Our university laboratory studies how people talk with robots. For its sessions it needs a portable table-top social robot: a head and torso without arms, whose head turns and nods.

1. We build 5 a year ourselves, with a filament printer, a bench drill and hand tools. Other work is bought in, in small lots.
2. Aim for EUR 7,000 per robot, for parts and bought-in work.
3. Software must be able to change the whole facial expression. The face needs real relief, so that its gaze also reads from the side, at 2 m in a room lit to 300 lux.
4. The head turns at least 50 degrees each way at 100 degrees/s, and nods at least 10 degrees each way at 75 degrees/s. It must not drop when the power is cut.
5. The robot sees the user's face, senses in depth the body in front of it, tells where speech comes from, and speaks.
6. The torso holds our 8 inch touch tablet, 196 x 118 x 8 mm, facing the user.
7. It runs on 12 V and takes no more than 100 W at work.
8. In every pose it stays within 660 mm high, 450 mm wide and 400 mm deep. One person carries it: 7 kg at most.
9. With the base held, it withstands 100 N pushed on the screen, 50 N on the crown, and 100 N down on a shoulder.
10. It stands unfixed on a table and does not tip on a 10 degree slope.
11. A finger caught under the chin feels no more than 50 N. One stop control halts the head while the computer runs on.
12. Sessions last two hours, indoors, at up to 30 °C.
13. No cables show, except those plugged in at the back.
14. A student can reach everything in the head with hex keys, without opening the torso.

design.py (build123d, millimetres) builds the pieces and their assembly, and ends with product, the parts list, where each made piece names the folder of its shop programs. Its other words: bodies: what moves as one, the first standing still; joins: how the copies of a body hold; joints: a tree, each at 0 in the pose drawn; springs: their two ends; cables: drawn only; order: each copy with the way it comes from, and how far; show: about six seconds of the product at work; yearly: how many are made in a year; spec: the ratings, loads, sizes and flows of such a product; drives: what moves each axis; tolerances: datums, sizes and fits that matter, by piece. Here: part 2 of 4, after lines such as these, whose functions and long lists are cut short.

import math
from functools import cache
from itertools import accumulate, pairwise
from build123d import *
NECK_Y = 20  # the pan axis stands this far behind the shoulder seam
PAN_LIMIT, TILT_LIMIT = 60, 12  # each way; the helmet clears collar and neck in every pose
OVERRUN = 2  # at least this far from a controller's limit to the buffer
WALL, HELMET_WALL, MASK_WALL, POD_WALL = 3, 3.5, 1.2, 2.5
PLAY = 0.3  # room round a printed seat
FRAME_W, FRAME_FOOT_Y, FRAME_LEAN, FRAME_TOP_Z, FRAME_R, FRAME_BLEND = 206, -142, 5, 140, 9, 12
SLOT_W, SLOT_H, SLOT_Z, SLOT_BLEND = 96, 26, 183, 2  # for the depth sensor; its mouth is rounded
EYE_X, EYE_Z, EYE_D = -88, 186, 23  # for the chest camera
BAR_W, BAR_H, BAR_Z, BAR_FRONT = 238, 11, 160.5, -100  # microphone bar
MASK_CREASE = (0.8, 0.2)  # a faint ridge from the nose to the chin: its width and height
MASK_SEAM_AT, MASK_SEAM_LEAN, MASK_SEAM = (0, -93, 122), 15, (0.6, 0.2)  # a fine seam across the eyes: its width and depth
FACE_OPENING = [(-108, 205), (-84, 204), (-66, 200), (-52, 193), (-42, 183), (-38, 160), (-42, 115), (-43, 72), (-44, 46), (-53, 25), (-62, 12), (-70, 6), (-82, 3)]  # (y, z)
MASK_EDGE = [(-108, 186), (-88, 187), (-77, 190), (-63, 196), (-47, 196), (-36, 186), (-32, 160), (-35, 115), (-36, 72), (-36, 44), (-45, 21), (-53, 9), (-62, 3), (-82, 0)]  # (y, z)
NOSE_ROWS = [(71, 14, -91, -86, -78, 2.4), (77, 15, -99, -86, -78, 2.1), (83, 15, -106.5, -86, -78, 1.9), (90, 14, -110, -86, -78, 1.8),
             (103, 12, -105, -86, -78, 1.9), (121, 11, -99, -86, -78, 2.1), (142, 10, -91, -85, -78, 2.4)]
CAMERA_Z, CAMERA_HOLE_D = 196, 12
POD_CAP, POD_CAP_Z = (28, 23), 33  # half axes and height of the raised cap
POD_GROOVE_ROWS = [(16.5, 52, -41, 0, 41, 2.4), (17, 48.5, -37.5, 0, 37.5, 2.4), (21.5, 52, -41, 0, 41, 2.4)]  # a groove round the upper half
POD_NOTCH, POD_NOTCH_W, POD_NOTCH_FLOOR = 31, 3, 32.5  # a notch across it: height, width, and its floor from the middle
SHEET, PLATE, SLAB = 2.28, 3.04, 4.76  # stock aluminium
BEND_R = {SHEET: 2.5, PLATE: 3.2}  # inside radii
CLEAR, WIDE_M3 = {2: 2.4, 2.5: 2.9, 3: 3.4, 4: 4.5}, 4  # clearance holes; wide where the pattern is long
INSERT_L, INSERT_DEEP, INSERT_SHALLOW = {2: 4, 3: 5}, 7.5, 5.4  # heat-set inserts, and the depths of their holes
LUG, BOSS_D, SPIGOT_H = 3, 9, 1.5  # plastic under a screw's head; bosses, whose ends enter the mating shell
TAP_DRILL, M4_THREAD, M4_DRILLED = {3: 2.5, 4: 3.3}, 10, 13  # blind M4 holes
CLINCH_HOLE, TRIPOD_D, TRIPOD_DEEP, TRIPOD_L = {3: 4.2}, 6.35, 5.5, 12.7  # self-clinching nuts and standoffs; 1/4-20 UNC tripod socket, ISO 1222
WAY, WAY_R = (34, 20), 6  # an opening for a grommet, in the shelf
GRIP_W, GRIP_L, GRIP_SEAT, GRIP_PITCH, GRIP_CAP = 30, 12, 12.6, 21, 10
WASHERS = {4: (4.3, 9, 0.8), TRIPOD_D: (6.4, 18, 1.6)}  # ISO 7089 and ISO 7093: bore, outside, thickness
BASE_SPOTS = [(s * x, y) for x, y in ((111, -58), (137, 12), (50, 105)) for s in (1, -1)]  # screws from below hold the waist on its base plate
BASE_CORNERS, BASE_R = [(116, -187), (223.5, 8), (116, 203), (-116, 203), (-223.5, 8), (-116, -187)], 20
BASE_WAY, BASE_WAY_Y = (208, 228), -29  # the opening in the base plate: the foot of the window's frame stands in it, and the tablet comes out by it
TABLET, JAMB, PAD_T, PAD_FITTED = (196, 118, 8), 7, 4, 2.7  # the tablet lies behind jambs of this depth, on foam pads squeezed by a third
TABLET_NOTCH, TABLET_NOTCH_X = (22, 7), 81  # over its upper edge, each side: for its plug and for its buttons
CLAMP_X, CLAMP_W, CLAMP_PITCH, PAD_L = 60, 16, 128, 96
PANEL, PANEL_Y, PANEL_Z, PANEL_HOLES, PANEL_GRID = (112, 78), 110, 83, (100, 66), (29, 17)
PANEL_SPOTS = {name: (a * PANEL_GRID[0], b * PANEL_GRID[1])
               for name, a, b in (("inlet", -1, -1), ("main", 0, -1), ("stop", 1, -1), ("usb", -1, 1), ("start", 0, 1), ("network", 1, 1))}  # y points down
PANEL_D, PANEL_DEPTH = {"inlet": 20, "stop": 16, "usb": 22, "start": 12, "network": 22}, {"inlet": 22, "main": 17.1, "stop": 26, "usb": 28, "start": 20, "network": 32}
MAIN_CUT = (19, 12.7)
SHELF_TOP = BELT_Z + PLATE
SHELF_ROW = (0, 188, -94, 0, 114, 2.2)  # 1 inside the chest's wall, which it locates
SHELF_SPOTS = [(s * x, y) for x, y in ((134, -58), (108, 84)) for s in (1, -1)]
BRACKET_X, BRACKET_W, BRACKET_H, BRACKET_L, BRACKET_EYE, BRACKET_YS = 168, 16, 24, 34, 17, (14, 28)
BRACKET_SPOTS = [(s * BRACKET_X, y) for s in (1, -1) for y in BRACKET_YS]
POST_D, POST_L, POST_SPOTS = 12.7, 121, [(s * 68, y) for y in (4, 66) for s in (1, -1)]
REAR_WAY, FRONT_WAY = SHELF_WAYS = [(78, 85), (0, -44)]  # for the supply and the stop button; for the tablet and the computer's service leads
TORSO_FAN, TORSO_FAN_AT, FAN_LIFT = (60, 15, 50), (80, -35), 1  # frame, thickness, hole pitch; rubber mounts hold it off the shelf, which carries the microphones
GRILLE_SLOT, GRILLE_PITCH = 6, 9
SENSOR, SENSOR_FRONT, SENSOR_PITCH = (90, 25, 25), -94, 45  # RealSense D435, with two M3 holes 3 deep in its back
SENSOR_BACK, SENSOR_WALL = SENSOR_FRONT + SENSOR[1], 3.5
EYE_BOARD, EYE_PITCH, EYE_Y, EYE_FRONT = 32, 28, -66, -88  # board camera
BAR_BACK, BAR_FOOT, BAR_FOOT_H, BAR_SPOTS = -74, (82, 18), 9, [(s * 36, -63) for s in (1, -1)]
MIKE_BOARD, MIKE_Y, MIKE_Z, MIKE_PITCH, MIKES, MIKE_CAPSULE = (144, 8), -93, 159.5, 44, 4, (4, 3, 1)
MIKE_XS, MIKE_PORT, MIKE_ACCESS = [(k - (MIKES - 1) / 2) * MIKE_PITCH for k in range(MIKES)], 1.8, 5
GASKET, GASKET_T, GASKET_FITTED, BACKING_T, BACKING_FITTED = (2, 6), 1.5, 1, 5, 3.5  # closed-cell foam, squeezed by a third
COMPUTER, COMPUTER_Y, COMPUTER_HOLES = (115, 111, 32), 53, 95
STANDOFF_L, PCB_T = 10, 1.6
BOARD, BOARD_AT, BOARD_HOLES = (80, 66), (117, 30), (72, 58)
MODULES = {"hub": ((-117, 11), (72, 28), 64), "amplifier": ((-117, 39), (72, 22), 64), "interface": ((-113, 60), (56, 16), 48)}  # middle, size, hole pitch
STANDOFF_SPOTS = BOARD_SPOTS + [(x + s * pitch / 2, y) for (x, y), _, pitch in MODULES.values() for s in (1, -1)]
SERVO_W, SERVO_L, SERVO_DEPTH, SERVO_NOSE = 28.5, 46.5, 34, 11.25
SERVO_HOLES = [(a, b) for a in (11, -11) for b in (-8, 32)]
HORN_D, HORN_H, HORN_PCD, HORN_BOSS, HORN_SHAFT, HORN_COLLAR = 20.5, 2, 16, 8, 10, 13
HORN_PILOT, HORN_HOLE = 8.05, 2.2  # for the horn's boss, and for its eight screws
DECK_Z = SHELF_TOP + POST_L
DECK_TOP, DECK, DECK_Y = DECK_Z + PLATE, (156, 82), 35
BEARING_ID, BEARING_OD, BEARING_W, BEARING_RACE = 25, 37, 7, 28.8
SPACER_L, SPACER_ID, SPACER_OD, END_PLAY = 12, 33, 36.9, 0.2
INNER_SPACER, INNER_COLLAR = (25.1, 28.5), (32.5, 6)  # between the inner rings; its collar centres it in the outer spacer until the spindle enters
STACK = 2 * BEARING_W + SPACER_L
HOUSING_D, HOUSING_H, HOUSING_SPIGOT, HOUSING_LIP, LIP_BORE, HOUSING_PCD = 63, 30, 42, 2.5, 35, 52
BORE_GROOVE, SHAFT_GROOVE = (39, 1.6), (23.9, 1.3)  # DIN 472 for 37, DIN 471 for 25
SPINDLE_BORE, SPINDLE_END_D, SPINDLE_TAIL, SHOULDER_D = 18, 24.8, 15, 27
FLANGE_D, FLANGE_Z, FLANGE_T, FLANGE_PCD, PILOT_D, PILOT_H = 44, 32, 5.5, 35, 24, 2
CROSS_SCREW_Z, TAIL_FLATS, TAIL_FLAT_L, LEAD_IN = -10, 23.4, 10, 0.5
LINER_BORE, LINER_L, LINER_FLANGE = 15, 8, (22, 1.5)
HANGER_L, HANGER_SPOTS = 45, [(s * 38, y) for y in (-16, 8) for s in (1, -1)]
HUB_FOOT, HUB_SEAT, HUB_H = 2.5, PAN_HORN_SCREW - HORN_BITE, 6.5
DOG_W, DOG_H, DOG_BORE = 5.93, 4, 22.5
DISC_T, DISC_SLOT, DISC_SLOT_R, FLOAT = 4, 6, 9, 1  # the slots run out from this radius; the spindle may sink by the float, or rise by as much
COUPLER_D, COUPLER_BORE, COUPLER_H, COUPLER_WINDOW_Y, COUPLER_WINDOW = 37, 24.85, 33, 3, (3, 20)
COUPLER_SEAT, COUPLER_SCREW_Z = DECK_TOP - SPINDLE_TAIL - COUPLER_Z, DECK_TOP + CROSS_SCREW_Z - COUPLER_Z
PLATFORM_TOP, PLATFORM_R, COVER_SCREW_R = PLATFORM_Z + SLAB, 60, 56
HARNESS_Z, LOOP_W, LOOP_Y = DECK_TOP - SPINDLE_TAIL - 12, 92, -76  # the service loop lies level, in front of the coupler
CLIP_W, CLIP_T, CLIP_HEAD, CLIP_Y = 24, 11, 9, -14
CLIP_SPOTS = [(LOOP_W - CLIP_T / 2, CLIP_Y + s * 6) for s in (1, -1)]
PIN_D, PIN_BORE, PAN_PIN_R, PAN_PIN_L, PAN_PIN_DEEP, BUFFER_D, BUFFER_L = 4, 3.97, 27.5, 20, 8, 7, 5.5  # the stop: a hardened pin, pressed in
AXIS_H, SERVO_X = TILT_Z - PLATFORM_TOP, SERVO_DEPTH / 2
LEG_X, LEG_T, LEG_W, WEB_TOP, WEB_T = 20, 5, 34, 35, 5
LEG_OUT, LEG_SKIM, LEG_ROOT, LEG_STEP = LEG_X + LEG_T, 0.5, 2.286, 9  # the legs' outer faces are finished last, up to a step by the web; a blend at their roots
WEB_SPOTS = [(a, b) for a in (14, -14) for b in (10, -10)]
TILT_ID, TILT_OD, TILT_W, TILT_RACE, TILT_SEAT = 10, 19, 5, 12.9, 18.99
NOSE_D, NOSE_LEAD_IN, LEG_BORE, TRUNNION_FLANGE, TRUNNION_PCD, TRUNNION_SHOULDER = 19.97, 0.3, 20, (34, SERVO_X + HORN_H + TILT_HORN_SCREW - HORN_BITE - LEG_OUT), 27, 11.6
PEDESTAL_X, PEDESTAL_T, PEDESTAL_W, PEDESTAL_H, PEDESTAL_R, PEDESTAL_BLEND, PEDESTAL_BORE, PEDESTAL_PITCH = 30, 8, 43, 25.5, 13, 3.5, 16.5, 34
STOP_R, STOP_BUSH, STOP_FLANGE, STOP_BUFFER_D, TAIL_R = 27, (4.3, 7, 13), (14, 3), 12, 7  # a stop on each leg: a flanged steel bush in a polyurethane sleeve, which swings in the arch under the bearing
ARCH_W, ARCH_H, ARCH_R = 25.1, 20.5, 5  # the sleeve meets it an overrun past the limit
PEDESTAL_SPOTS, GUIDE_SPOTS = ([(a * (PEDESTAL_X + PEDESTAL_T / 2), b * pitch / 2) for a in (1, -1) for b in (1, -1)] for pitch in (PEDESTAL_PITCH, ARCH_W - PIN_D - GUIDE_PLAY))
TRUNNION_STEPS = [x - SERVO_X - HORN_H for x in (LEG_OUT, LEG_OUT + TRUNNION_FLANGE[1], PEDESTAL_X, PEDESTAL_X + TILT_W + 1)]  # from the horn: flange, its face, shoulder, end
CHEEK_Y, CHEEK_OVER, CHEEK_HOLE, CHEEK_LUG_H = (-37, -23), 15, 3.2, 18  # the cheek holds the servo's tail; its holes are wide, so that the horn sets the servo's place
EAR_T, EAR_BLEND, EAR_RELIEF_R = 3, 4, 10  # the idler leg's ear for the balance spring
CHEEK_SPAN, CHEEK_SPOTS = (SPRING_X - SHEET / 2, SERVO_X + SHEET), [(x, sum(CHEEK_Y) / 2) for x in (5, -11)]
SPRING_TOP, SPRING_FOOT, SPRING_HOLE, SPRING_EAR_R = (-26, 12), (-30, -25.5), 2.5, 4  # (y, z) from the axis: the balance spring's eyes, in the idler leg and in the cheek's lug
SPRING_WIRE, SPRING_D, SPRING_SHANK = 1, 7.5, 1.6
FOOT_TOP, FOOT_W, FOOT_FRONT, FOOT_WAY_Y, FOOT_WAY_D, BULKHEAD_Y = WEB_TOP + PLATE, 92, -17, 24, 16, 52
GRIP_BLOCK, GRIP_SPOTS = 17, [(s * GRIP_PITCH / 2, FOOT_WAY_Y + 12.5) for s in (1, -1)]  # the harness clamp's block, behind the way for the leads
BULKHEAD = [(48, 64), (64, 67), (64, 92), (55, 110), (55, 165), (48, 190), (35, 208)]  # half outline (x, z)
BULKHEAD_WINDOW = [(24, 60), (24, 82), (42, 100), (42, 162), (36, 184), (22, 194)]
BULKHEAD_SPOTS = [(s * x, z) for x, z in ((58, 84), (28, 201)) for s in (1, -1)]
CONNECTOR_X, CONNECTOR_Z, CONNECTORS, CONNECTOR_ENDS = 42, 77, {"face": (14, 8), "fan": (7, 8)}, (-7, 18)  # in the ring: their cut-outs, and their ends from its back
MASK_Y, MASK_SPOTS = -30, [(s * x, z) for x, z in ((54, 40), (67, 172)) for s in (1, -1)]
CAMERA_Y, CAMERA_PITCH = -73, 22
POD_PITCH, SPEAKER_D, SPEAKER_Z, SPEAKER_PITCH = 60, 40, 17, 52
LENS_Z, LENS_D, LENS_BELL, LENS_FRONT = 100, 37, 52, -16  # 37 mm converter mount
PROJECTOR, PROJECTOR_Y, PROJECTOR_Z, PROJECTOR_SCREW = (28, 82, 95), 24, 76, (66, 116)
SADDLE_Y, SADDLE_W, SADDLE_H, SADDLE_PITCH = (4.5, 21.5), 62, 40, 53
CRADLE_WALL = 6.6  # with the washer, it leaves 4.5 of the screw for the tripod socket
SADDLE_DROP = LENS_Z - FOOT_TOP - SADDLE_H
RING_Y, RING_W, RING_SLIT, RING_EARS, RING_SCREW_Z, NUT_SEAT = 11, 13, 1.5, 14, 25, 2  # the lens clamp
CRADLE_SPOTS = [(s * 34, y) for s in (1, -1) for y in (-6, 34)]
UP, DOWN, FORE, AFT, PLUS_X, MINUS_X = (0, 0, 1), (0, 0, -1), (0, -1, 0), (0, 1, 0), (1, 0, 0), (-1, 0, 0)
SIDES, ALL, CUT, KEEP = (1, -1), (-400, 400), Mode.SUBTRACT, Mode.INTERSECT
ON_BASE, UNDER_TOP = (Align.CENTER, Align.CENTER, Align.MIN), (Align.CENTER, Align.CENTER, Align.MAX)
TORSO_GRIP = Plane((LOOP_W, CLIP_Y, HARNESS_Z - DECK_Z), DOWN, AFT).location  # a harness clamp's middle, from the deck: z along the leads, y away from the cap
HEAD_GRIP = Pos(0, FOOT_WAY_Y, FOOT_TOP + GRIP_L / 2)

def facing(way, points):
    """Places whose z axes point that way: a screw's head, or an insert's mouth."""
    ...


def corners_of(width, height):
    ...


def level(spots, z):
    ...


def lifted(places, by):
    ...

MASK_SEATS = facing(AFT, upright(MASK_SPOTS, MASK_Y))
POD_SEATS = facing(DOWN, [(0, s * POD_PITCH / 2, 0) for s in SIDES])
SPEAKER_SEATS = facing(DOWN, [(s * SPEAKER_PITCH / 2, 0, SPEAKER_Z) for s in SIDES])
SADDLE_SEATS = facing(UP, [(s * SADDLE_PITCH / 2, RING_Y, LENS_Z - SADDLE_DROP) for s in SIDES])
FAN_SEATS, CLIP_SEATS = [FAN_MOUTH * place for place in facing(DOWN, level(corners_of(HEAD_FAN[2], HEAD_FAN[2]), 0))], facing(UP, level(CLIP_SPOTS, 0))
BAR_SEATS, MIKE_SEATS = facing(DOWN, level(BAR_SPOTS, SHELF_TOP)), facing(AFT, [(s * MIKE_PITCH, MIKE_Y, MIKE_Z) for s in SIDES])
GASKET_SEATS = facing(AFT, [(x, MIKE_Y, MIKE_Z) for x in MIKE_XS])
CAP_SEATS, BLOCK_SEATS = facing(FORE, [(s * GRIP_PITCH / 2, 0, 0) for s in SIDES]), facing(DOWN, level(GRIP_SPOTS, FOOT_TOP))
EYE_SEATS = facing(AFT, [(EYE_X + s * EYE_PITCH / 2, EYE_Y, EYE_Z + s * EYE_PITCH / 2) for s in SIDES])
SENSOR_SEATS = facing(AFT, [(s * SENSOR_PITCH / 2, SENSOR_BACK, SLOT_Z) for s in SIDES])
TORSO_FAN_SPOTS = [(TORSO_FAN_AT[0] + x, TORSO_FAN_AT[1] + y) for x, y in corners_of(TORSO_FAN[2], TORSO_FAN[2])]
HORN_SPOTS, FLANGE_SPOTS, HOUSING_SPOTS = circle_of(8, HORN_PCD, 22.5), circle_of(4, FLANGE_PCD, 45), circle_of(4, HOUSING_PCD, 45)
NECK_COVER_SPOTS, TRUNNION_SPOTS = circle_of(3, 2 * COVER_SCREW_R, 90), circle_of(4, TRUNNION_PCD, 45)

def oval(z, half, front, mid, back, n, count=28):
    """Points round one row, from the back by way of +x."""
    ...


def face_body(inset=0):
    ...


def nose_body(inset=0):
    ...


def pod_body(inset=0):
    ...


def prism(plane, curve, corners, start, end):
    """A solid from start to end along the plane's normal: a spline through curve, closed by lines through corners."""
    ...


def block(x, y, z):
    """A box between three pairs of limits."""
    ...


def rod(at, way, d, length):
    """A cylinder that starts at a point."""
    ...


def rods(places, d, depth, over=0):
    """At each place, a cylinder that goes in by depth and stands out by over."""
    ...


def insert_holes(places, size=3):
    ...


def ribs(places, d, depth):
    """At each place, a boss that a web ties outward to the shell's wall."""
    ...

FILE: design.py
def make_mask():
    tabs = ribs(MASK_SEATS, 7, 12)
    with BuildPart() as room:
        add(face_body(MASK_WALL))
        add(tabs, mode=CUT)
    with BuildPart() as outline:
        add(prism(Plane.YZ, MASK_EDGE, [(-130, MASK_EDGE[-1][1]), (-130, MASK_EDGE[0][1])], -100, 100))
        add(tabs)
    with BuildPart() as seam:
        add(Pos(MASK_SEAM_AT) * Rot(-MASK_SEAM_LEAN, 0, 0) * block((-100, 100), (-30, 80), (0, MASK_SEAM[0])))
        add(face_body(MASK_SEAM[1]), mode=CUT)
        add(nose_body(MASK_SEAM[1]), mode=CUT)
    with BuildPart() as crease:
        add(face_body(-MASK_CREASE[1]))
        add(block((-MASK_CREASE[0] / 2, MASK_CREASE[0] / 2), (ALL[0], MASK_Y), (FACE_OPENING[-1][1], NOSE_ROWS[1][0])), mode=KEEP)
    with BuildPart() as mask:
        add(face_body())
        add(crease.part)
        add(nose_body())
        add(seam.part, mode=CUT)
        add(room.part, mode=CUT)
        add(nose_body(MASK_WALL), mode=CUT)
        add(outline.part, mode=KEEP)
        add(insert_holes(MASK_SEATS, 2), mode=CUT)
    return mask.part


def make_ear_pod():
    """z out of the head, x up."""
    with BuildPart() as room:
        add(pod_body(POD_WALL))
        add([*rods(lifted(POD_SEATS, 5), BOSS_D, 40), *rods(SPEAKER_SEATS, BOSS_D, 20),
             rod((0, 0, SPEAKER_Z), UP, SPEAKER_D + 2, 20) - rod((0, 0, SPEAKER_Z), UP, SPEAKER_D - 4, 20)], mode=CUT)
        add([block((POD_NOTCH - POD_NOTCH_W - 1, POD_NOTCH + POD_NOTCH_W + 1), (s * (POD_NOTCH_FLOOR - 2), s * ALL[1]), ALL) for s in SIDES], mode=CUT)
    with BuildPart() as groove:
        add(block((0, ALL[1]), ALL, (POD_GROOVE_ROWS[0][0] + 0.1, POD_GROOVE_ROWS[-1][0] - 0.1)))
        add(Solid.make_loft([Wire([Edge.make_spline(oval(*row), periodic=True)]) for row in POD_GROOVE_ROWS], ruled=True), mode=CUT)
    with BuildPart() as cap:
        with BuildSketch(Plane.XY.offset(POD_CAP_Z)):
            Ellipse(*POD_CAP)
        extrude(amount=-4)
        fillet(cap.edges().group_by(Axis.Z)[-1], 1)
    with BuildPart() as pod:
        add(pod_body())
        add(groove.part, mode=CUT)
        add([block((POD_NOTCH - POD_NOTCH_W / 2, POD_NOTCH + POD_NOTCH_W / 2), (s * POD_NOTCH_FLOOR, s * ALL[1]), (3, POD_CAP_Z)) for s in SIDES], mode=CUT)
        add(cap.part)
        add(room.part, mode=CUT)
        add(block(ALL, ALL, (0, ALL[1])), mode=KEEP)
        with BuildSketch(Plane.XY.offset(SPEAKER_Z)):  # sound holes
            Circle(1.25)
            for ring in (1, 2, 3):
                with PolarLocations(5 * ring, 6 * ring):
                    Circle(1.25)
        extrude(amount=POD_CAP_Z, mode=CUT)
        add(insert_holes(POD_SEATS + SPEAKER_SEATS), mode=CUT)
    return pod.part


def make_microphone_bar():
    """The bar in the chest's slit. Behind the skin it has a foot on the shelf, and uprights for the depth sensor and the chest camera"""
    low, high, (length, height), rim = BAR_Z - BAR_H / 2, BAR_Z + BAR_H / 2, MIKE_BOARD, EYE_BOARD / 2 + 2
    with BuildPart() as bar:
        add(block((-BAR_W / 2, BAR_W / 2), (BAR_FRONT, BAR_BACK), (low, high)))
        chamfer(bar.edges().group_by(Axis.Y)[0], 0.5)
        add([block((EYE_X - rim, rim - EYE_X), (BAR_BACK, EYE_Y), (SHELF_TOP, high)), block((-BAR_FOOT[0] / 2, BAR_FOOT[0] / 2), (BAR_BACK, BAR_BACK + BAR_FOOT[1]), (SHELF_TOP, SHELF_TOP + BAR_FOOT_H)),
             block((EYE_X - rim, EYE_X + rim), (BAR_BACK, EYE_Y), (high, EYE_Z + rim))])
        with BuildSketch(Plane.XZ.offset(-SENSOR_BACK)):
            with Locations((0, SHELF_TOP)):
                Rectangle(SENSOR_PITCH + 15, SLOT_Z + 7 - SHELF_TOP, align=(Align.CENTER, Align.MIN))
            fillet(vertices().group_by(Axis.Y)[-1], 5)
        extrude(amount=-SENSOR_WALL)
        add([block((-length / 2 - PLAY, length / 2 + PLAY), (MIKE_Y, MIKE_Y + PCB_T + BACKING_FITTED), (SHELF_TOP, MIKE_Z + height / 2 + 0.5)),
             block((MIKE_PLUG[0] - MIKE_PLUG_SIZE[0] / 2 - PLAY, MIKE_PLUG[0] + MIKE_PLUG_SIZE[0] / 2 + PLAY), (MIKE_Y, EYE_Y), (SHELF_TOP, MIKE_Z + MIKE_PLUG_SIZE[1] / 2 + PLAY)),
             *rods(MIKE_SEATS, MIKE_ACCESS, 0, EYE_Y - MIKE_Y)], mode=CUT)  # for the array, its plug and its screws
        add(rods(GASKET_SEATS, GASKET[1] + PLAY, GASKET_FITTED) + rods(GASKET_SEATS, MIKE_PORT, MIKE_Y - BAR_FRONT), mode=CUT)  # a gasket's seat and a sound port for each microphone
        add([rod((EYE_X, EYE_Y, EYE_Z), FORE, EYE_D - 1, EYE_Y - BAR_BACK), *rods(SENSOR_SEATS, CLEAR[3], 0, SENSOR_WALL),
             *insert_holes(BAR_SEATS), *rods(EYE_SEATS + MIKE_SEATS, 3, INSERT_SHALLOW)], mode=CUT)
    return bar.part


# ---------------------------------------------------------------- Printed pieces inside
def make_cradle():
    """Two rails on the head frame, a saddle for the lens clamp, and a wall with a focus slot for the projector."""
    side, (screw_y, screw_z), back = PROJECTOR[0] / 2, PROJECTOR_SCREW, LENS_Z - 14
    with BuildPart() as cradle:
        add([block((s * 22, s * 40), (-12, 42), (FOOT_TOP, FOOT_TOP + LUG)) for s in SIDES])
        with BuildSketch(Plane.XZ.offset(-SADDLE_Y[0])):
            with Locations((0, FOOT_TOP)):
                Rectangle(SADDLE_W, back - FOOT_TOP, align=(Align.CENTER, Align.MIN))
                RectangleRounded(44, 60, 12, mode=CUT)
        extrude(amount=SADDLE_Y[0] - SADDLE_Y[1])
        add(block(ALL, (0, RING_Y + RING_W / 2 + PLAY), (LENS_Z - SADDLE_DROP, LENS_Z)), mode=CUT)
        add(prism(Plane.YZ, [], [(SADDLE_Y[1] - 1, PROJECTOR_Z - 8), (screw_y + 16, PROJECTOR_Z - 8), (screw_y + 16, screw_z + 12), (screw_y - 16, screw_z + 12), (PROJECTOR_Y, back), (SADDLE_Y[1] - 1, back)], side, side + CRADLE_WALL))
        add(block((side - 6, side), (screw_y - 10, screw_y + 16), (PROJECTOR_Z - 4, PROJECTOR_Z)))
        add(prism(Plane.XY, [], [(side, SADDLE_Y[1]), (SADDLE_W / 2 - 2, SADDLE_Y[1]), (side + CRADLE_WALL, screw_y), (side, screw_y)], PROJECTOR_Z - 8, PROJECTOR_Z - 4))
        with BuildSketch(Plane.YZ):
            with Locations((screw_y, screw_z)):
                SlotCenterToCenter(6, TRIPOD_D + 0.5)
        extrude(amount=side + CRADLE_WALL, mode=CUT)
        add([rod((0, 0, LENS_Z), AFT, LENS_D + 1, PROJECTOR_Y), *insert_holes(SADDLE_SEATS), *rods(facing(UP, level(CRADLE_SPOTS, FOOT_TOP + LUG)), CLEAR[3], LUG)], mode=CUT)
    return cradle.part


def make_lens_clamp():
    """A slit ring on a foot, about the lens's axis, which is y."""
    with BuildPart() as clamp:
        with BuildSketch(Plane.XZ):
            Circle(LENS_D / 2 + 3)
            with Locations((0, -SADDLE_DROP)):
                Rectangle(SADDLE_W, LUG, align=(Align.CENTER, Align.MIN))
                Rectangle(LENS_D - 9, SADDLE_DROP, align=(Align.CENTER, Align.MIN))
            Rectangle(RING_EARS, RING_SCREW_Z + 5, align=(Align.CENTER, Align.MIN))
            Circle(LENS_D / 2, mode=CUT)
            Rectangle(RING_SLIT, ALL[1], align=(Align.CENTER, Align.MIN), mode=CUT)
        extrude(amount=RING_W / 2, both=True)
        with BuildSketch(Plane.YZ.offset(-RING_EARS / 2)):  # holds the nut
            with Locations((0, RING_SCREW_Z)):
                RegularPolygon(2.9, 6, major_radius=False)
        extrude(amount=NUT_SEAT, mode=CUT)
        add([rod((-RING_EARS, 0, RING_SCREW_Z), PLUS_X, CLEAR[3], 2 * RING_EARS), *[rod((s * SADDLE_PITCH / 2, 0, -SADDLE_DROP), UP, CLEAR[3], LUG) for s in SIDES]], mode=CUT)
    return clamp.part


def grip_seat():
    """What a harness clamp's fixed half leaves open: the sleeve's seat, and the holes for the cap's inserts."""
    return [rod((0, 0, -GRIP_L), UP, GRIP_SEAT, 2 * GRIP_L), *insert_holes(CAP_SEATS)]


def make_harness_clip():
    """Hangs from the deck, whose underside is z = 0: the fixed half of the clamp at the torso's end of the service loop."""
    with BuildPart() as clip:
        with BuildSketch(Plane.YZ.offset(LOOP_W)):
            with Locations((CLIP_Y, 0)):
                Rectangle(CLIP_W, CLIP_HEAD, align=(Align.CENTER, Align.MAX))
                Rectangle(GRIP_L, DECK_Z - HARNESS_Z + GRIP_W / 2, align=(Align.CENTER, Align.MAX))
            fillet(vertices().group_by(Axis.Y)[1], 2)
        extrude(amount=-CLIP_T)
        add([TORSO_GRIP * room for room in grip_seat()] + insert_holes(CLIP_SEATS), mode=CUT)
    return clip.part


def make_harness_block():
    """Stands on the head frame's foot: the fixed half of the clamp at the head."""
    with BuildPart() as grip:
        with BuildSketch(Plane.XY.offset(FOOT_TOP)):
            with Locations((0, FOOT_WAY_Y)):
                Rectangle(GRIP_W, GRIP_BLOCK, align=(Align.CENTER, Align.MIN))
            fillet(vertices().group_by(Axis.Y)[-1], 3)
        extrude(amount=GRIP_L)
        add([HEAD_GRIP * room for room in grip_seat()] + insert_holes(BLOCK_SEATS), mode=CUT)
    return grip.part


def make_harness_cap():
    """The loose half of either clamp; it goes on when the leads lie in place."""
    with BuildPart() as cap:
        with BuildSketch():
            Rectangle(GRIP_W, GRIP_CAP, align=(Align.CENTER, Align.MAX))
            Circle(GRIP_SEAT / 2, mode=CUT)
        extrude(amount=GRIP_L / 2, both=True)
        add(rods(CAP_SEATS, CLEAR[3], 0, GRIP_CAP), mode=CUT)
    return cap.part


# ---------------------------------------------------------------- Laser-cut plates
def holes(spots, d):
    """In the open sketch."""
    with Locations(*spots):
        Circle(d / 2, mode=CUT)


def make_shelf():
    rim = oval(*SHELF_ROW, 32)
    with BuildPart() as shelf:
        with BuildSketch():
            with BuildLine():
                for k in range(0, len(rim), 2):
                    ThreePointArc(rim[k], rim[k + 1], rim[(k + 2) % len(rim)])
            make_face()
            holes(SHELF_SPOTS + BRACKET_SPOTS, WIDE_M3)
            holes([(s * COMPUTER_HOLES / 2, COMPUTER_Y) for s in SIDES] + BAR_SPOTS, CLEAR[3])
            holes(POST_SPOTS + TORSO_FAN_SPOTS, CLEAR[4])
            holes(STANDOFF_SPOTS, CLINCH_HOLE[3])
            with Locations(SHELF_WAYS):
                RectangleRounded(*WAY, WAY_R, mode=CUT)
            with Locations((0, COMPUTER_Y)), GridLocations(12, 0, 6, 1):  # air for the computer
                SlotOverall(70, 6, rotation=90, mode=CUT)
            for k in (-2.5, -1.5, -0.5, 0.5, 1.5, 2.5):  # the torso fan's grille
                with Locations((TORSO_FAN_AT[0] + k * GRILLE_PITCH, TORSO_FAN_AT[1])):
                    SlotOverall(round(math.sqrt((TORSO_FAN[0] - 3) ** 2 - (2 * k * GRILLE_PITCH) ** 2)), GRILLE_SLOT, rotation=90, mode=CUT)
        extrude(amount=PLATE, dir=UP)
    return shelf.part


def make_deck():
    """About the pan axis."""
    with BuildPart() as deck:
        with BuildSketch():
            with Locations((0, DECK_Y - NECK_Y)):
                RectangleRounded(*DECK, 10)
            with Locations((LOOP_W + 2, DECK_Y - NECK_Y - DECK[1] / 2)):  # an ear for the harness clip
                RectangleRounded(2 * CLIP_W, CLIP_W, 5, align=(Align.MAX, Align.MIN))
            holes([(0, 0)], HOUSING_SPIGOT + 0.3)
            holes(HOUSING_SPOTS + [(x, y - NECK_Y) for x, y in POST_SPOTS], CLEAR[4])
            holes(HANGER_SPOTS + CLIP_SPOTS, CLEAR[3])
        extrude(amount=PLATE)
    return deck.part


def make_servo_plate():
    with BuildPart() as plate:
        with BuildSketch():
            Polygon((44, -22), (44, 14), (17, 38), (-17, 38), (-44, 14), (-44, -22), align=None)
            fillet(vertices(), 5)
            holes([(0, 0)], HORN_D + 0.5)
            holes(SERVO_HOLES, CLEAR[2.5])
            holes(HANGER_SPOTS, CLEAR[3])
        extrude(amount=SHEET)
    return plate.part


def make_platform():
    swing = PAN_LIMIT + OVERRUN
    with BuildPart() as platform:
        with BuildSketch():
            Circle(PLATFORM_R)
            with BuildLine(mode=Mode.PRIVATE) as track:  # the stop pin runs here
                CenterArc((0, 0), PAN_PIN_R, 90 - swing, 2 * swing)
            SlotArc(track.wire(), BUFFER_D + 1, mode=CUT)
            holes([(0, 0)], PILOT_D + 0.3)
            holes(FLANGE_SPOTS, CLEAR[3])
            holes(CHEEK_SPOTS + NECK_COVER_SPOTS, 3)  # tapped M3
            holes(PEDESTAL_SPOTS, 4)  # tapped M4
            holes(GUIDE_SPOTS, PIN_BORE)  # reamed
        extrude(amount=SLAB)
    return platform.part


def make_base_plate():
    with BuildPart() as base:
        with BuildSketch():
            Polygon(*BASE_CORNERS, align=None)
            fillet(vertices(), BASE_R)
            holes(BASE_SPOTS, WIDE_M3)
            with Locations((0, BASE_WAY_Y)):
                RectangleRounded(*BASE_WAY, FRAME_R, mode=CUT)
        extrude(amount=SHEET)
    return base.part


def make_rear_panel():
    with BuildPart() as panel:
        with BuildSketch():
            RectangleRounded(*PANEL, 4)
            holes(corners_of(*PANEL_HOLES), CLEAR[3])
            for name, d in PANEL_D.items():
                holes([PANEL_SPOTS[name]], d + 0.2)
            with Locations(PANEL_SPOTS["main"]):
                Rectangle(MAIN_CUT[0] + 0.2, MAIN_CUT[1] + 0.2, mode=CUT)
        extrude(amount=SHEET)
    return panel.part


def make_tablet_clamp():
    with BuildPart() as clamp:
        with BuildSketch():
            RectangleRounded(CLAMP_W, CLAMP_PITCH + 8.4, 3)
            holes([(0, s * CLAMP_PITCH / 2) for s in SIDES], CLEAR[3])
        extrude(amount=PLATE)
    return clamp.part


def make_tablet_pad():
    with BuildPart() as pad:
        with BuildSketch():
            RectangleRounded(CLAMP_W - 2, PAD_L, 2)
        extrude(amount=PAD_T)
    return pad.part


def make_microphone_gasket():
    with BuildPart() as gasket:
        with BuildSketch():
            Circle(GASKET[1] / 2)
            Circle(GASKET[0] / 2, mode=CUT)
        extrude(amount=GASKET_T)
    return gasket.part

def make_microphone_backing():
    """Fills the pocket behind the array's board: it shuts each capsule in a cell of its own, and closes the notch round the plug."""
    with BuildPart() as backing:
        with BuildSketch():
            RectangleRounded(MIKE_BOARD[0], MIKE_BOARD[1] + 1, 0.5)
            with Locations([(x, 0) for x in MIKE_XS]):
                RectangleRounded(MIKE_CAPSULE[0] + 1, MIKE_CAPSULE[1] + 1, 0.5, mode=CUT)
            with Locations((MIKE_PLUG[0], 0)):
                RectangleRounded(*MIKE_PLUG_SIZE[:2], 0.5, mode=CUT)
            holes([(s * MIKE_PITCH, 0) for s in SIDES], 4)
        extrude(amount=BACKING_T)
    return backing.part


def make_power_board():
    with BuildPart() as board:
        with BuildSketch():
            Rectangle(*BOARD)
            holes(corners_of(*BOARD_HOLES), 3.2)
        extrude(amount=PCB_T)
    return board.part


# ---------------------------------------------------------------- Bent pieces: a base on z = 0 and flanges that rise from it
KNEE = BEND_R[SHEET] + SHEET


def knee(plane, u, inward, span, thickness=SHEET):
    """The bend under a flange whose outer face lies at u; the base lies to the side inward."""
    outside = BEND_R[thickness] + thickness
    with BuildPart() as bend:
        with BuildSketch(plane.offset(min(span))):
            with Locations((u + inward * outside, outside)):
                Circle(outside)
                Circle(BEND_R[thickness], mode=CUT)
                Rectangle(outside, outside, align=(Align.MAX if inward > 0 else Align.MIN, Align.MAX), mode=KEEP)
        extrude(amount=max(span) - min(span))
    return bend.part


ACROSS_Y = Plane((0, 0, 0), PLUS_X, FORE)


def make_shell_bracket():
    with BuildPart() as bracket:
        with BuildSketch():
            with Locations((0, KNEE)):
                Rectangle(BRACKET_W, BRACKET_L - KNEE, align=(Align.CENTER, Align.MIN))
            fillet(vertices().group_by(Axis.Y)[-1], 3)
            holes([(0, y) for y in BRACKET_YS], CLEAR[3])
        extrude(amount=SHEET)
        add(knee(Plane.YZ, 0, 1, (-BRACKET_W / 2, BRACKET_W / 2)))
        with BuildSketch(Plane.XZ):
            with Locations((0, KNEE)):
                Rectangle(BRACKET_W, BRACKET_H - KNEE, align=(Align.CENTER, Align.MIN))
            fillet(vertices().group_by(Axis.Y)[-1], 3)
            holes([(0, BRACKET_EYE)], CLEAR[3])
        extrude(amount=-SHEET)
    return bracket.part


def make_horn_cheek():
    """A U on the platform: its tall side takes the servo's torque, its low side the balance spring."""
    (front, rear), (left, right) = CHEEK_Y, CHEEK_SPAN
    with BuildPart() as cheek:
        with BuildSketch():
            with Locations((left + KNEE, front)):
                Rectangle(right - left - 2 * KNEE, rear - front, align=(Align.MIN, Align.MIN))
            holes(CHEEK_SPOTS, CLEAR[3])
        extrude(amount=SHEET)
        add([knee(ACROSS_Y, x, inward, (-front, -rear)) for x, inward in ((right, -1), (left, 1))])
        for x, height, spots, d in ((SERVO_X, AXIS_H + CHEEK_OVER, [(-b, a) for a, b in SERVO_HOLES[1::2]], CHEEK_HOLE), (left, CHEEK_LUG_H, [SPRING_FOOT], SPRING_HOLE)):
            with BuildSketch(Plane.YZ.offset(x)):
                with Locations((front, KNEE)):
                    Rectangle(rear - front, height - KNEE, align=(Align.MIN, Align.MIN))
                fillet(vertices().group_by(Axis.Y)[-1], 4)
                holes([(y, AXIS_H + z) for y, z in spots], d)
            extrude(amount=SHEET)
    return cheek.part


def make_head_frame():
    """A foot on the tilt bracket, bent up into a ring that carries the helmet."""
    outer, half, bend = BULKHEAD_Y + PLATE, FOOT_W / 2, BEND_R[PLATE] + PLATE
    ring = lambda points: [(x, z - WEB_TOP) for x, z in points] + [(-x, z - WEB_TOP) for x, z in points[::-1]]
    with BuildPart() as frame:
        with BuildSketch():
            with Locations((0, FOOT_FRONT)):
                Rectangle(FOOT_W, outer - bend - FOOT_FRONT, align=(Align.CENTER, Align.MIN))
            fillet(vertices().group_by(Axis.Y)[0], 5)
            holes(WEB_SPOTS + GRIP_SPOTS, CLEAR[3])
            holes(CRADLE_SPOTS, CLINCH_HOLE[3])
            holes([(0, FOOT_WAY_Y)], FOOT_WAY_D)
        extrude(amount=PLATE)
        add(knee(Plane.YZ, outer, -1, (-half, half), PLATE))
        with BuildSketch(Plane.XZ.offset(-BULKHEAD_Y)):
            Polygon(*ring([(half, WEB_TOP + bend), (half, WEB_TOP + 20), *BULKHEAD]), align=None)
            Polygon(*ring(BULKHEAD_WINDOW), align=None, mode=CUT)
            fillet([v for v in vertices() if v.Y > bend + 1], 5)
            holes([(x, z - WEB_TOP) for x, z in BULKHEAD_SPOTS], CLEAR[3])
            for side, (width, height) in zip((-1, 1), CONNECTORS.values()):
                with Locations((side * CONNECTOR_X, CONNECTOR_Z - WEB_TOP)):
                    Rectangle(width + 0.2, height + 0.2, mode=CUT)
        extrude(amount=-PLATE)
    return frame.part


# ---------------------------------------------------------------- Turned and milled pieces
def turned(*profile):
    """A closed profile of (diameter, z) about the z axis."""
    with BuildPart() as part:
        with BuildSketch(Plane.XZ):
            with BuildLine():
                Polyline(*[(d / 2, z) for d, z in profile], close=True)
            make_face()
        revolve(axis=Axis.Z)
    return part.part


def blind_m4(at, way):
    return [rod(at, way, 4, M4_THREAD), rod(at, way, TAP_DRILL[4], M4_DRILLED)]


def make_post():
    with BuildPart() as post:
        Cylinder(POST_D / 2, POST_L, align=ON_BASE)
        chamfer(post.edges().filter_by(GeomType.CIRCLE), LEAD_IN)
        add(blind_m4((0, 0, 0), UP) + blind_m4((0, 0, POST_L), DOWN), mode=CUT)
    return post.part


def make_pan_housing():
    """z = 0 on the deck. One bore takes both bearings; a retaining ring shuts it."""
    c, (groove_d, groove_w), groove = LEAD_IN, BORE_GROOVE, STACK + END_PLAY
    with BuildPart() as housing:
        add(turned((LIP_BORE, -HOUSING_LIP), (HOUSING_SPIGOT - 2 * c, -HOUSING_LIP), (HOUSING_SPIGOT, c - HOUSING_LIP), (HOUSING_SPIGOT, 0), (HOUSING_D - 2 * c, 0), (HOUSING_D, c),
                   (HOUSING_D, HOUSING_H - c), (HOUSING_D - 2 * c, HOUSING_H), (BEARING_OD + 2 * c, HOUSING_H), (BEARING_OD, HOUSING_H - c), (BEARING_OD, groove + groove_w),
                   (groove_d, groove + groove_w), (groove_d, groove), (BEARING_OD, groove), (BEARING_OD, 0), (LIP_BORE, 0)))
        add([hole for x, y in HOUSING_SPOTS for hole in blind_m4((x, y, 0), UP)], mode=CUT)
        floor = HOUSING_H - PAN_PIN_DEEP - 1
        with Locations((0, PAN_PIN_R, floor)):  # reamed
            add(turned((0, -0.3 * PIN_BORE), (PIN_BORE, 0), (PIN_BORE, PAN_PIN_DEEP + 1), (0, PAN_PIN_DEEP + 1)), mode=CUT)
    return housing.part


def make_bearing_spacer():
    with BuildPart() as spacer:
        Cylinder(SPACER_OD / 2, SPACER_L, align=ON_BASE)
        chamfer(spacer.edges().filter_by(GeomType.CIRCLE), 0.3)
        Hole(SPACER_ID / 2)
    return spacer.part


def make_inner_spacer():
    (bore, outside), (collar_d, collar_l), c = INNER_SPACER, INNER_COLLAR, LEAD_IN
    low, high = (SPACER_L - collar_l) / 2, (SPACER_L + collar_l) / 2
    return turned((bore + 2 * c, 0), (outside, 0), (outside, low), (collar_d, low), (collar_d, high), (outside, high), (outside, SPACER_L), (bore + 2 * c, SPACER_L), (bore, SPACER_L - c), (bore, c))


def make_spindle():
    """z = 0 under the lower bearing."""
    c, (groove_d, groove_w), top = LEAD_IN, SHAFT_GROOVE, FLANGE_Z + FLANGE_T
    with BuildPart() as spindle:
        add(turned((SPINDLE_BORE + 2 * c, -SPINDLE_TAIL), (SPINDLE_END_D - 2 * c, -SPINDLE_TAIL), (SPINDLE_END_D, c - SPINDLE_TAIL), (SPINDLE_END_D, -END_PLAY - groove_w),
                   (groove_d, -END_PLAY - groove_w), (groove_d, -END_PLAY), (SPINDLE_END_D, -END_PLAY), (BEARING_ID, c), (BEARING_ID, STACK), (SHOULDER_D, STACK), (SHOULDER_D, FLANGE_Z),
                   (FLANGE_D, FLANGE_Z), (FLANGE_D, top), (PILOT_D, top), (PILOT_D, top + PILOT_H - c), (PILOT_D - 2 * c, top + PILOT_H),
                   (SPINDLE_BORE + 2 * c, top + PILOT_H), (SPINDLE_BORE, top + PILOT_H - c), (SPINDLE_BORE, c - SPINDLE_TAIL)))
        add([rod((x, y, FLANGE_Z), UP, 3, FLANGE_T) for x, y in FLANGE_SPOTS], mode=CUT)  # tapped M3
        add([block(ALL, (s * TAIL_FLATS / 2, s * BEARING_ID), (-SPINDLE_TAIL, TAIL_FLAT_L - SPINDLE_TAIL)) for s in SIDES], mode=CUT)  # flats for the coupler's set screws
    return spindle.part


def dogs(root, way):
    """Two dogs on the x axis that stand out of a face at z = root, up (way 1) or down (way -1), with a lead-in on each flank."""
    with BuildPart() as pair:
        with BuildSketch(Plane.YZ):
            with Locations((0, root + way * DOG_H / 2)):
                Rectangle(DOG_W, DOG_H)
            chamfer(vertices().group_by(Axis.Y)[-1 if way > 0 else 0], LEAD_IN)
        extrude(amount=COUPLER_D, both=True)
        add(sleeve(DOG_BORE, COUPLER_D, *ALL), mode=KEEP)
    return pair.part


def make_pan_hub():
    """z = 0 on the pan servo's horn, on whose boss it centres; the screws' heads lie sunk under the disc."""
    c = LEAD_IN
    with BuildPart() as hub:
        add(turned((HORN_PILOT + 2 * c, 0), (HORN_D, 0), (HORN_D, HUB_FOOT), (COUPLER_D - 2 * c, HUB_FOOT), (COUPLER_D, HUB_FOOT + c), (COUPLER_D, HUB_H),
                   (DOG_BORE, HUB_H), (DOG_BORE, HUB_SEAT), (HORN_PILOT, HUB_SEAT), (HORN_PILOT, c)))
        add(dogs(HUB_H, 1))
        add([rod((x, y, 0), UP, HORN_HOLE, HUB_SEAT) for x, y in HORN_SPOTS], mode=CUT)
    return hub.part


def make_coupling_disc():
    with BuildPart() as disc:
        with BuildSketch():
            Circle(COUPLER_D / 2)
            with PolarLocations(DISC_SLOT_R + COUPLER_D / 4, 4):
                SlotCenterToCenter(COUPLER_D / 2, DISC_SLOT, mode=CUT)
        extrude(amount=DISC_T)
    return disc.part


def make_coupler():
    """z = 0 at the root of its dogs. It seats on the spindle's end, whose flats its two set screws grip; the head's leads leave by its window."""
    c = LEAD_IN
    with BuildPart() as coupler:
        add(turned((DOG_BORE, 0), (COUPLER_D, 0), (COUPLER_D, COUPLER_H - c), (COUPLER_D - 2 * c, COUPLER_H),
                   (COUPLER_BORE + 2 * c, COUPLER_H), (COUPLER_BORE, COUPLER_H - c), (COUPLER_BORE, COUPLER_SEAT), (DOG_BORE, COUPLER_SEAT)))
        add(dogs(0, -1))
        add(block(ALL, (ALL[0], COUPLER_WINDOW_Y), COUPLER_WINDOW), mode=CUT)
        add(rod((0, -COUPLER_D, COUPLER_SCREW_Z), AFT, 4, 2 * COUPLER_D), mode=CUT)  # tapped M4
    return coupler.part


def leg_outline():
    """The tilt bracket from the side, (y, z) with z = 0 on its web: a leg with a tail for the stop and an ear for the balance spring."""
    half, eye = LEG_W / 2, (-SPRING_TOP[0], WEB_TOP - SPRING_TOP[1])
    side = [(half, 0), (half, WEB_TOP + 10), (TAIL_R + 1, WEB_TOP + STOP_R + TAIL_R)]
    with BuildSketch() as leg:
        Polygon(*side, *[(-a, b) for a, b in side[::-1]], align=None)
        fillet([v for v in leg.vertices() if v.Y > WEB_TOP], 5)
        with Locations(eye):
            Circle(SPRING_EAR_R)
            Rectangle(eye[0], 2 * SPRING_EAR_R, align=(Align.MAX, Align.CENTER))
        fillet([v for v in leg.vertices() if abs(v.X - half) < 0.1 and 0 < v.Y < WEB_TOP], EAR_BLEND)
    return leg.sketch


def make_tilt_bracket():
    """A U from the solid, which lies on its web. Each leg takes a trunnion, which its outer face aims, and a stop; only the one on -x keeps its ear."""
    outline, wide, c = leg_outline(), LEG_OUT + LEG_SKIM, LEAD_IN
    with BuildPart() as bracket:
        extrude(Plane.YZ * outline, amount=wide, both=True)
        with BuildSketch(Plane.XZ):
            with Locations((0, WEB_T)):
                RectangleRounded(2 * LEG_X, ALL[1], LEG_ROOT, align=(Align.CENTER, Align.MIN))
        extrude(amount=LEG_W, both=True, mode=CUT)
        with BuildSketch(Plane.XY.offset(LEG_STEP)):
            with Locations((EAR_T - LEG_OUT, LEG_W / 2)):
                RectangleRounded(ALL[1], ALL[1], EAR_RELIEF_R, align=(Align.MIN, Align.MIN))
            with Locations([(s * wide, 0) for s in SIDES]):
                Rectangle(2 * LEG_SKIM, ALL[1])
        extrude(amount=ALL[1], mode=CUT)
        with Locations(Plane((0, 0, WEB_TOP), z_dir=PLUS_X)):  # both trunnions' seats are one bore
            add(turned((0, -LEG_OUT), (LEG_BORE + 2 * c, -LEG_OUT), (LEG_BORE, c - LEG_OUT), (LEG_BORE, LEG_OUT - c), (LEG_BORE + 2 * c, LEG_OUT), (0, LEG_OUT)), mode=CUT)
        add([rod((-wide, a, WEB_TOP + b), PLUS_X, 3, 2 * wide) for a, b in TRUNNION_SPOTS] + [rod((x, y, 0), UP, 3, WEB_T) for x, y in WEB_SPOTS], mode=CUT)  # tapped M3
        add(rod((-wide, 0, WEB_TOP + STOP_R), PLUS_X, 4, 2 * wide), mode=CUT)  # tapped M4
        add(rod((-wide, -SPRING_TOP[0], WEB_TOP - SPRING_TOP[1]), PLUS_X, SPRING_HOLE, LEG_T), mode=CUT)
    return bracket.part


def make_stop_bush():
    """z = 0 on the leg."""
    (bore, barrel, length), (flange_d, flange_t), c = STOP_BUSH, STOP_FLANGE, NOSE_LEAD_IN
    return turned((bore, 0), (flange_d, 0), (flange_d, flange_t), (barrel, flange_t), (barrel, length - c), (barrel - 2 * c, length), (bore, length))


def make_trunnion():
    """z outward from the horn's face. Its nose passes through the bracket's leg and centres on the horn's boss; the idler side takes the same piece."""
    c, (flange_d, _), (flange, face, shoulder, end) = NOSE_LEAD_IN, TRUNNION_FLANGE, TRUNNION_STEPS
    with BuildPart() as trunnion:
        add(turned((0, HORN_H + 1), (HORN_PILOT, HORN_H + 1), (HORN_PILOT, c), (HORN_PILOT + 2 * c, 0), (NOSE_D - 2 * c, 0), (NOSE_D, c), (NOSE_D, flange), (flange_d, flange), (flange_d, face),
                   (TRUNNION_SHOULDER, face), (TRUNNION_SHOULDER, shoulder), (TILT_ID, shoulder), (TILT_ID, end - LEAD_IN), (TILT_ID - 2 * LEAD_IN, end), (0, end)))
        add([rod((x, y, 0), UP, d, face) for spots, d in ((HORN_SPOTS, HORN_HOLE), (TRUNNION_SPOTS, CLEAR[3])) for x, y in spots], mode=CUT)
    return trunnion.part


def make_pedestal():
    """About the tilt axis, y up; the bearing goes in from the inner face, which is z = 0."""
    half, foot, shoulder, c = PEDESTAL_W / 2, -AXIS_H, PEDESTAL_H - AXIS_H, LEAD_IN
    with BuildPart() as pedestal:
        with BuildSketch():
            with Locations((0, foot)):
                Rectangle(PEDESTAL_W, PEDESTAL_H, align=(Align.CENTER, Align.MIN))
                RectangleRounded(ARCH_W, 2 * ARCH_H, ARCH_R, mode=CUT)
            Circle(PEDESTAL_R)
            Rectangle(TILT_OD + 1, -shoulder, align=(Align.CENTER, Align.MAX))
            fillet([v for v in vertices() if shoulder - 1 < v.Y < -1 and abs(v.X) < half - 1], PEDESTAL_BLEND)
            chamfer([v for v in vertices() if v.Y < foot + 1 and abs(v.X) < half - 1], c)
        extrude(amount=-PEDESTAL_T)
        add(turned((0, 0), (TILT_SEAT + 2 * c, 0), (TILT_SEAT, -c), (TILT_SEAT, -TILT_W), (PEDESTAL_BORE, -TILT_W), (PEDESTAL_BORE, -PEDESTAL_T), (0, -PEDESTAL_T)), mode=CUT)
        add([rod((s * PEDESTAL_PITCH / 2, foot, -PEDESTAL_T / 2), AFT, CLEAR[4], PEDESTAL_H) for s in SIDES], mode=CUT)
    return pedestal.part


# ---------------------------------------------------------------- Standard parts
@cache
def screw(d, length, button=False):
    """ISO 4762, or ISO 7380 with a button head."""
    head_d, head_h, key = {2.5: (4.7, 1.5, 1.5), 3: (5.7, 1.65, 2)}[d] if button else {2: (3.8, 2, 1.5), 3: (5.5, 3, 2.5), 4: (7, 4, 3), TRIPOD_D: (9.5, 6.35, 4.76)}[d]
    with BuildPart() as part:
        add(turned((0, -length), (0.8 * d, -length), (d, 0.12 * d - length), (d, 0), (head_d, 0), (head_d, head_h * (0.3 if button else 0.9)), (head_d * (0.55 if button else 0.9), head_h), (0, head_h)))
        with BuildSketch(Plane.XY.offset(head_h)):
            RegularPolygon(key / 2, 6, major_radius=False)
        extrude(amount=-0.55 * head_h, mode=CUT)
    return part.part


def set_screw(d, length):
    """ISO 4026"""
    with BuildPart() as part:
        add(turned((0, -length), (0.77 * d, -length), (d, 0.12 * d - length), (d, 0), (0, 0)))
        with BuildSketch():
            RegularPolygon(d / 4, 6, major_radius=False)
        extrude(amount=-2.3, mode=CUT)
    return part.part


@cache
def sleeve(bore, outside, low, high):
    with BuildPart() as part:
        with Locations((0, 0, low)):
            Cylinder(outside / 2, high - low, align=ON_BASE)
            if bore:
                Cylinder(bore / 2, high - low, align=ON_BASE, mode=CUT)
    return part.part


def insert(size=3):
    return sleeve(size, size + 1, -INSERT_L[size], 0)


def clinch_nut():
    """M3"""
    return turned((3, -0.9), (CLINCH_HOLE[3], -0.9), (CLINCH_HOLE[3], 0), (6.3, 0), (6.3, 1.5), (3, 1.5))


def washer(size):
    bore, outside, thickness = WASHERS[size]
    return sleeve(bore, outside, 0, thickness)


def retaining_ring(groove_d, thickness, width, lug, gap, way):
    """DIN 471 (way 1: it stands out from a shaft) or DIN 472 (way -1): widest opposite the gap, with a lug for the pliers at each end."""
    r, taper = groove_d / 2, width / 5
    with BuildPart() as ring:
        with BuildSketch():
            if way < 0:
                Circle(r)
            with Locations((0, -way * taper)):
                Circle(r + way * (width - taper), mode=Mode.ADD if way > 0 else CUT)
            with BuildLine(mode=Mode.PRIVATE) as lugs:
                CenterArc((0, 0), r + way * (lug / 2 - 0.1), 90 - gap, 2 * gap)
            SlotArc(lugs.wire(), lug + 0.2)
            Circle(r, mode=CUT if way > 0 else KEEP)
            holes([lugs.line @ 0, lugs.line @ 1], 2)
            Rectangle(2 * (lugs.line @ 0).X - lug, groove_d, align=(Align.CENTER, Align.MIN), mode=CUT)
        extrude(amount=thickness)
    return ring.part


def make_nut():
    """ISO 4032 M3"""
    with BuildPart() as nut:
        with BuildSketch():
            RegularPolygon(2.75, 6, major_radius=False)
            Circle(1.5, mode=CUT)
        extrude(amount=2.4)
    return nut.part


def make_grommet():
    """z = 0 under the plate."""
    length, width = WAY
    with BuildPart() as grommet:
        for grown, low, high in ((1.5, -1, 0), (0, 0, PLATE), (1.5, PLATE, PLATE + 1)):
            with BuildSketch(Plane.XY.offset(low)):
                RectangleRounded(length + 2 * grown, width + 2 * grown, WAY_R + grown)
                RectangleRounded(length - 2, width - 2, WAY_R - 1, mode=CUT)
            extrude(amount=high - low)
    return grommet.part


def make_hanger():
    with BuildPart() as spacer:
        with BuildSketch():
            RegularPolygon(2.75, 6, major_radius=False)
        extrude(amount=HANGER_L)
        add([rod((0, 0, 0), UP, 3, 10), rod((0, 0, HANGER_L), DOWN, 3, 10)], mode=CUT)
    return spacer.part


def make_fan_mount():
    """z = 0 on the shelf: a head under it, a collar under the fan, and a barb that is pulled through the fan's frame."""
    top = FAN_LIFT + TORSO_FAN[1]
    return turned((0, -PLATE - 2), (CLEAR[4], -PLATE - 2), (6, -PLATE), (CLEAR[4], -PLATE), (CLEAR[4], 0), (7, 0), (7, FAN_LIFT), (CLEAR[3], FAN_LIFT), (CLEAR[3], top), (4.8, top), (2, top + 4), (0, top + 4))


def make_balance_spring(length):
    r, inside = (SPRING_D - SPRING_WIRE) / 2, SPRING_D / 2 - SPRING_WIRE
    low, high = (SPRING_HOLE / 2 + math.sqrt(inside ** 2 - (t / 2) ** 2) for t in (SHEET, EAR_T + 0.2))
    with BuildPart() as spring:
        add(sleeve(2 * inside - 0.1, SPRING_D + 0.1, low + SPRING_SHANK, length - high - SPRING_SHANK))
        for z, way in ((low, 1), (length - high, -1)):
            with BuildLine(Plane.XZ) as hook:
                Line((r, z + way * (SPRING_SHANK + 1)), (r, z))
                JernArc((r, z), (0, -way), r, -way * 190)
            with BuildSketch(Plane(hook.line @ 0, z_dir=hook.line % 0)):
                Circle(SPRING_WIRE / 2)
            sweep()
    return spring.part


def make_liner():
    """z = 0 on the spindle's end."""
    flange_d, flange_t = LINER_FLANGE
    with BuildPart() as liner:
        add(turned((LINER_BORE, -LINER_L), (SPINDLE_BORE, -LINER_L), (SPINDLE_BORE, 0), (flange_d, 0), (flange_d, flange_t), (LINER_BORE, flange_t)))
        fillet(liner.edges().group_by(Axis.Z)[-1].sort_by(SortBy.LENGTH)[0], 2.5)
    return liner.part


# ---------------------------------------------------------------- Bought units, with their plugs in place, but for the faces of depth sensor and chest camera
def case(size, r):
    """A box with round upright edges that stands on z = 0."""
    with BuildPart() as part:
        with BuildSketch():
            RectangleRounded(*size[:2], r)
        extrude(amount=size[2])
    return part.part


PLUG_L = 6


def plug(at, way, width=8, thick=5, length=PLUG_L):
    """A plug whose lead leaves at this point; it reaches back to its socket."""
    return Plane(at, x_dir=AFT if way[0] else PLUS_X, z_dir=way).location * block((-width / 2, width / 2), (-thick / 2, thick / 2), (-length - 0.5, 0))


SERVO_PLUG = (-SERVO_W / 2 - PLUG_L, 18, -SERVO_DEPTH / 2)
USB_A, HDMI_A, HDMI_D, RJ45, BARREL, JACK, WIRE_PLUG = (16, 8, 35), (21, 11, 35), (6.5, 11, 20), (14, 10, 30), (10, 10, 30), (7, 7, 25), (8, 5, 12)  # moulded plugs: width, thickness, length
COMPUTER_PORTS = {"power": (40, 24, BARREL), "video": (21, 24, HDMI_A), "sensor": (0, 24, USB_A), "camera": (-19, 24, USB_A), "hub": (-38, 24, USB_A),
                  "network": (14, 10, RJ45), "usb": (-3, 10, USB_A), "start": (-18, 10, WIRE_PLUG), "sound": (-32, 10, JACK)}  # x and z on its front
COMPUTER_PLUGS = {name: (x, -COMPUTER[1] / 2 - size[2], z) for name, (x, z, size) in COMPUTER_PORTS.items()}
MIKE_PLUG_SIZE = (8, 4, 14)
SENSOR_PLUG, EYE_PLUG, MIKE_PLUG = (SENSOR[0] / 2 + 22, SENSOR_BACK - 6, SLOT_Z), (EYE_X, EYE_Y + PCB_T + PLUG_L, EYE_Z), (-55, MIKE_Y + PCB_T + MIKE_PLUG_SIZE[2], MIKE_Z)
PROJECTOR_PLUGS = {"video": (-PROJECTOR[0] / 2 - HDMI_D[2], PROJECTOR_Y + 20, PROJECTOR_Z + 54), "power": (-7, 66, PROJECTOR_Z - 6)}  # micro-HDMI; an angled barrel plug
MODULE_H, MODULE_PLUG = 7, {"hub": (8, 16, 35), "amplifier": (7, 10, 15), "interface": (7, 11, 20)}
MODULE_PLUGS = {"hub": {"computer": 24, "power": 14.5, "tablet": 5, "camera": -4.5, "microphones": -14, "interface": -23.5},
                "amplifier": {"power": 22, "left": 8, "right": -4, "sound": -20}, "interface": {"bus": 13, "hub": -13}}  # along each module
TABLET_PLUG = (-TABLET_NOTCH_X, TABLET[1] / 2 + PLUG_L / 2, -JAMB - TABLET[2] - PLUG_L)  # an angled plug in its upper edge
CAMERA_PLUG = (0, CAMERA_Y + LUG + PLUG_L, CAMERA_Z)


def make_servo():
    """The case: its face on z = 0, its output on the z axis."""
    with BuildPart() as servo:
        with Locations((0, SERVO_L / 2 - SERVO_NOSE, -SERVO_DEPTH)):
            add(case((SERVO_W, SERVO_L, SERVO_DEPTH), 2.5))
        add(plug(SERVO_PLUG, MINUS_X, 9, 4))
        add([rod((0, 0, 0), DOWN, HORN_SHAFT + 0.1, 2), rod((0, 0, -2), DOWN, HORN_COLLAR + 0.1, 2), rod((0, 0, -SERVO_DEPTH), UP, 12, 3.5),
             *[rod((a, b, z), way, 2.5, 5) for a, b in SERVO_HOLES for z, way in ((0, DOWN), (-SERVO_DEPTH, UP))]], mode=CUT)
    return servo.part


def make_horn():
    """A disc on the output shaft, which the case holds by a collar; the disc runs just clear of the case, and its holes are tapped through."""
    with BuildPart() as horn:
        add(turned((0, -3.95), (HORN_COLLAR, -3.95), (HORN_COLLAR, -2.05), (HORN_SHAFT, -2.05), (HORN_SHAFT, 0.1), (HORN_D, 0.1), (HORN_D, HORN_H), (HORN_BOSS, HORN_H), (HORN_BOSS, 2 * HORN_H), (0, 2 * HORN_H)))
        add([rod((x, y, HORN_H), DOWN, 2, HORN_H) for x, y in HORN_SPOTS], mode=CUT)
    return horn.part


def make_depth_sensor():
    """Where it stands in the torso; behind its glass lie two infrared cameras, the emitter and a colour camera."""
    width, depth, height = SENSOR
    with BuildPart() as sensor:
        with BuildSketch(Plane.XZ.offset(-SENSOR_FRONT)):
            with Locations((0, SLOT_Z)):
                SlotOverall(width, height)
        extrude(amount=-depth)
        chamfer(sensor.edges().group_by(Axis.Y)[0], 1)
        add([rod((x, SENSOR_FRONT, SLOT_Z), AFT, d, 0.6) for x, d in ((-32.5, 12), (-11.5, 9), (17.5, 12), (32.5, 9))] + rods(SENSOR_SEATS, 3, 3), mode=CUT)
        add(plug(SENSOR_PLUG, PLUS_X, 6.5, 12, 23))
    return sensor.part


def make_chest_camera():
    front = EYE_Y - EYE_FRONT
    with BuildPart() as camera:
        with BuildSketch(Plane.XZ.offset(-EYE_Y)):
            with Locations((EYE_X, EYE_Z)):
                RectangleRounded(EYE_BOARD, EYE_BOARD, 1)
                holes(corners_of(EYE_PITCH, EYE_PITCH), CLEAR[2])
        extrude(amount=-PCB_T)
        with Locations(Plane((EYE_X, EYE_Y, EYE_Z), z_dir=FORE)):
            add(turned((0, 0), (EYE_D - 2, 0), (EYE_D - 2, front), (17, front), (16, front - 1), (12.5, front - 1), (11.5, front - 2), (7.5, front - 2), (7, front - 3), (0, front - 2.2)))
        add(plug(EYE_PLUG, AFT))
    return camera.part


def make_microphone_array():
    with BuildPart() as array:
        with BuildSketch(Plane.XZ.offset(-MIKE_Y)):
            with Locations((0, MIKE_Z)):
                RectangleRounded(*MIKE_BOARD, 1)
            holes([(s * MIKE_PITCH, MIKE_Z) for s in SIDES], CLEAR[2])
            holes([(x, MIKE_Z) for x in MIKE_XS], 1)
        extrude(amount=-PCB_T)
        with Locations(*[Plane((x, MIKE_Y + PCB_T, MIKE_Z), PLUS_X, AFT) for x in MIKE_XS]):
            Box(*MIKE_CAPSULE, align=ON_BASE)
        add(plug(MIKE_PLUG, AFT, *MIKE_PLUG_SIZE))
    return array.part


def make_computer():
    with BuildPart() as computer:
        add(case(COMPUTER, 12))
        chamfer(computer.edges().group_by(Axis.Z)[-1], 1.5)
        with Locations((0, COMPUTER[1] / 2, 18)), GridLocations(6, 0, 12, 1):
            Box(3, 3, 16, mode=CUT)
        add([plug(COMPUTER_PLUGS[name], FORE, *size) for name, (_, _, size) in COMPUTER_PORTS.items()])
        add([rod((s * COMPUTER_HOLES / 2, 0, 0), UP, 3, 7) for s in SIDES], mode=CUT)
    return computer.part


def make_module(name):
    """A bought board with its parts and plugs."""
    _, (length, width), pitch = MODULES[name]
    with BuildPart() as module:
        with BuildSketch():
            RectangleRounded(length, width, 2)
            holes([(s * pitch / 2, 0) for s in SIDES], 3.2)
        extrude(amount=PCB_T)
        Box(pitch - 8, width - 4, MODULE_H, align=ON_BASE)
        add([plug((x, 0, MODULE_H + MODULE_PLUG[name][2]), UP, *MODULE_PLUG[name]) for x in MODULE_PLUGS[name].values()])
    return module.part
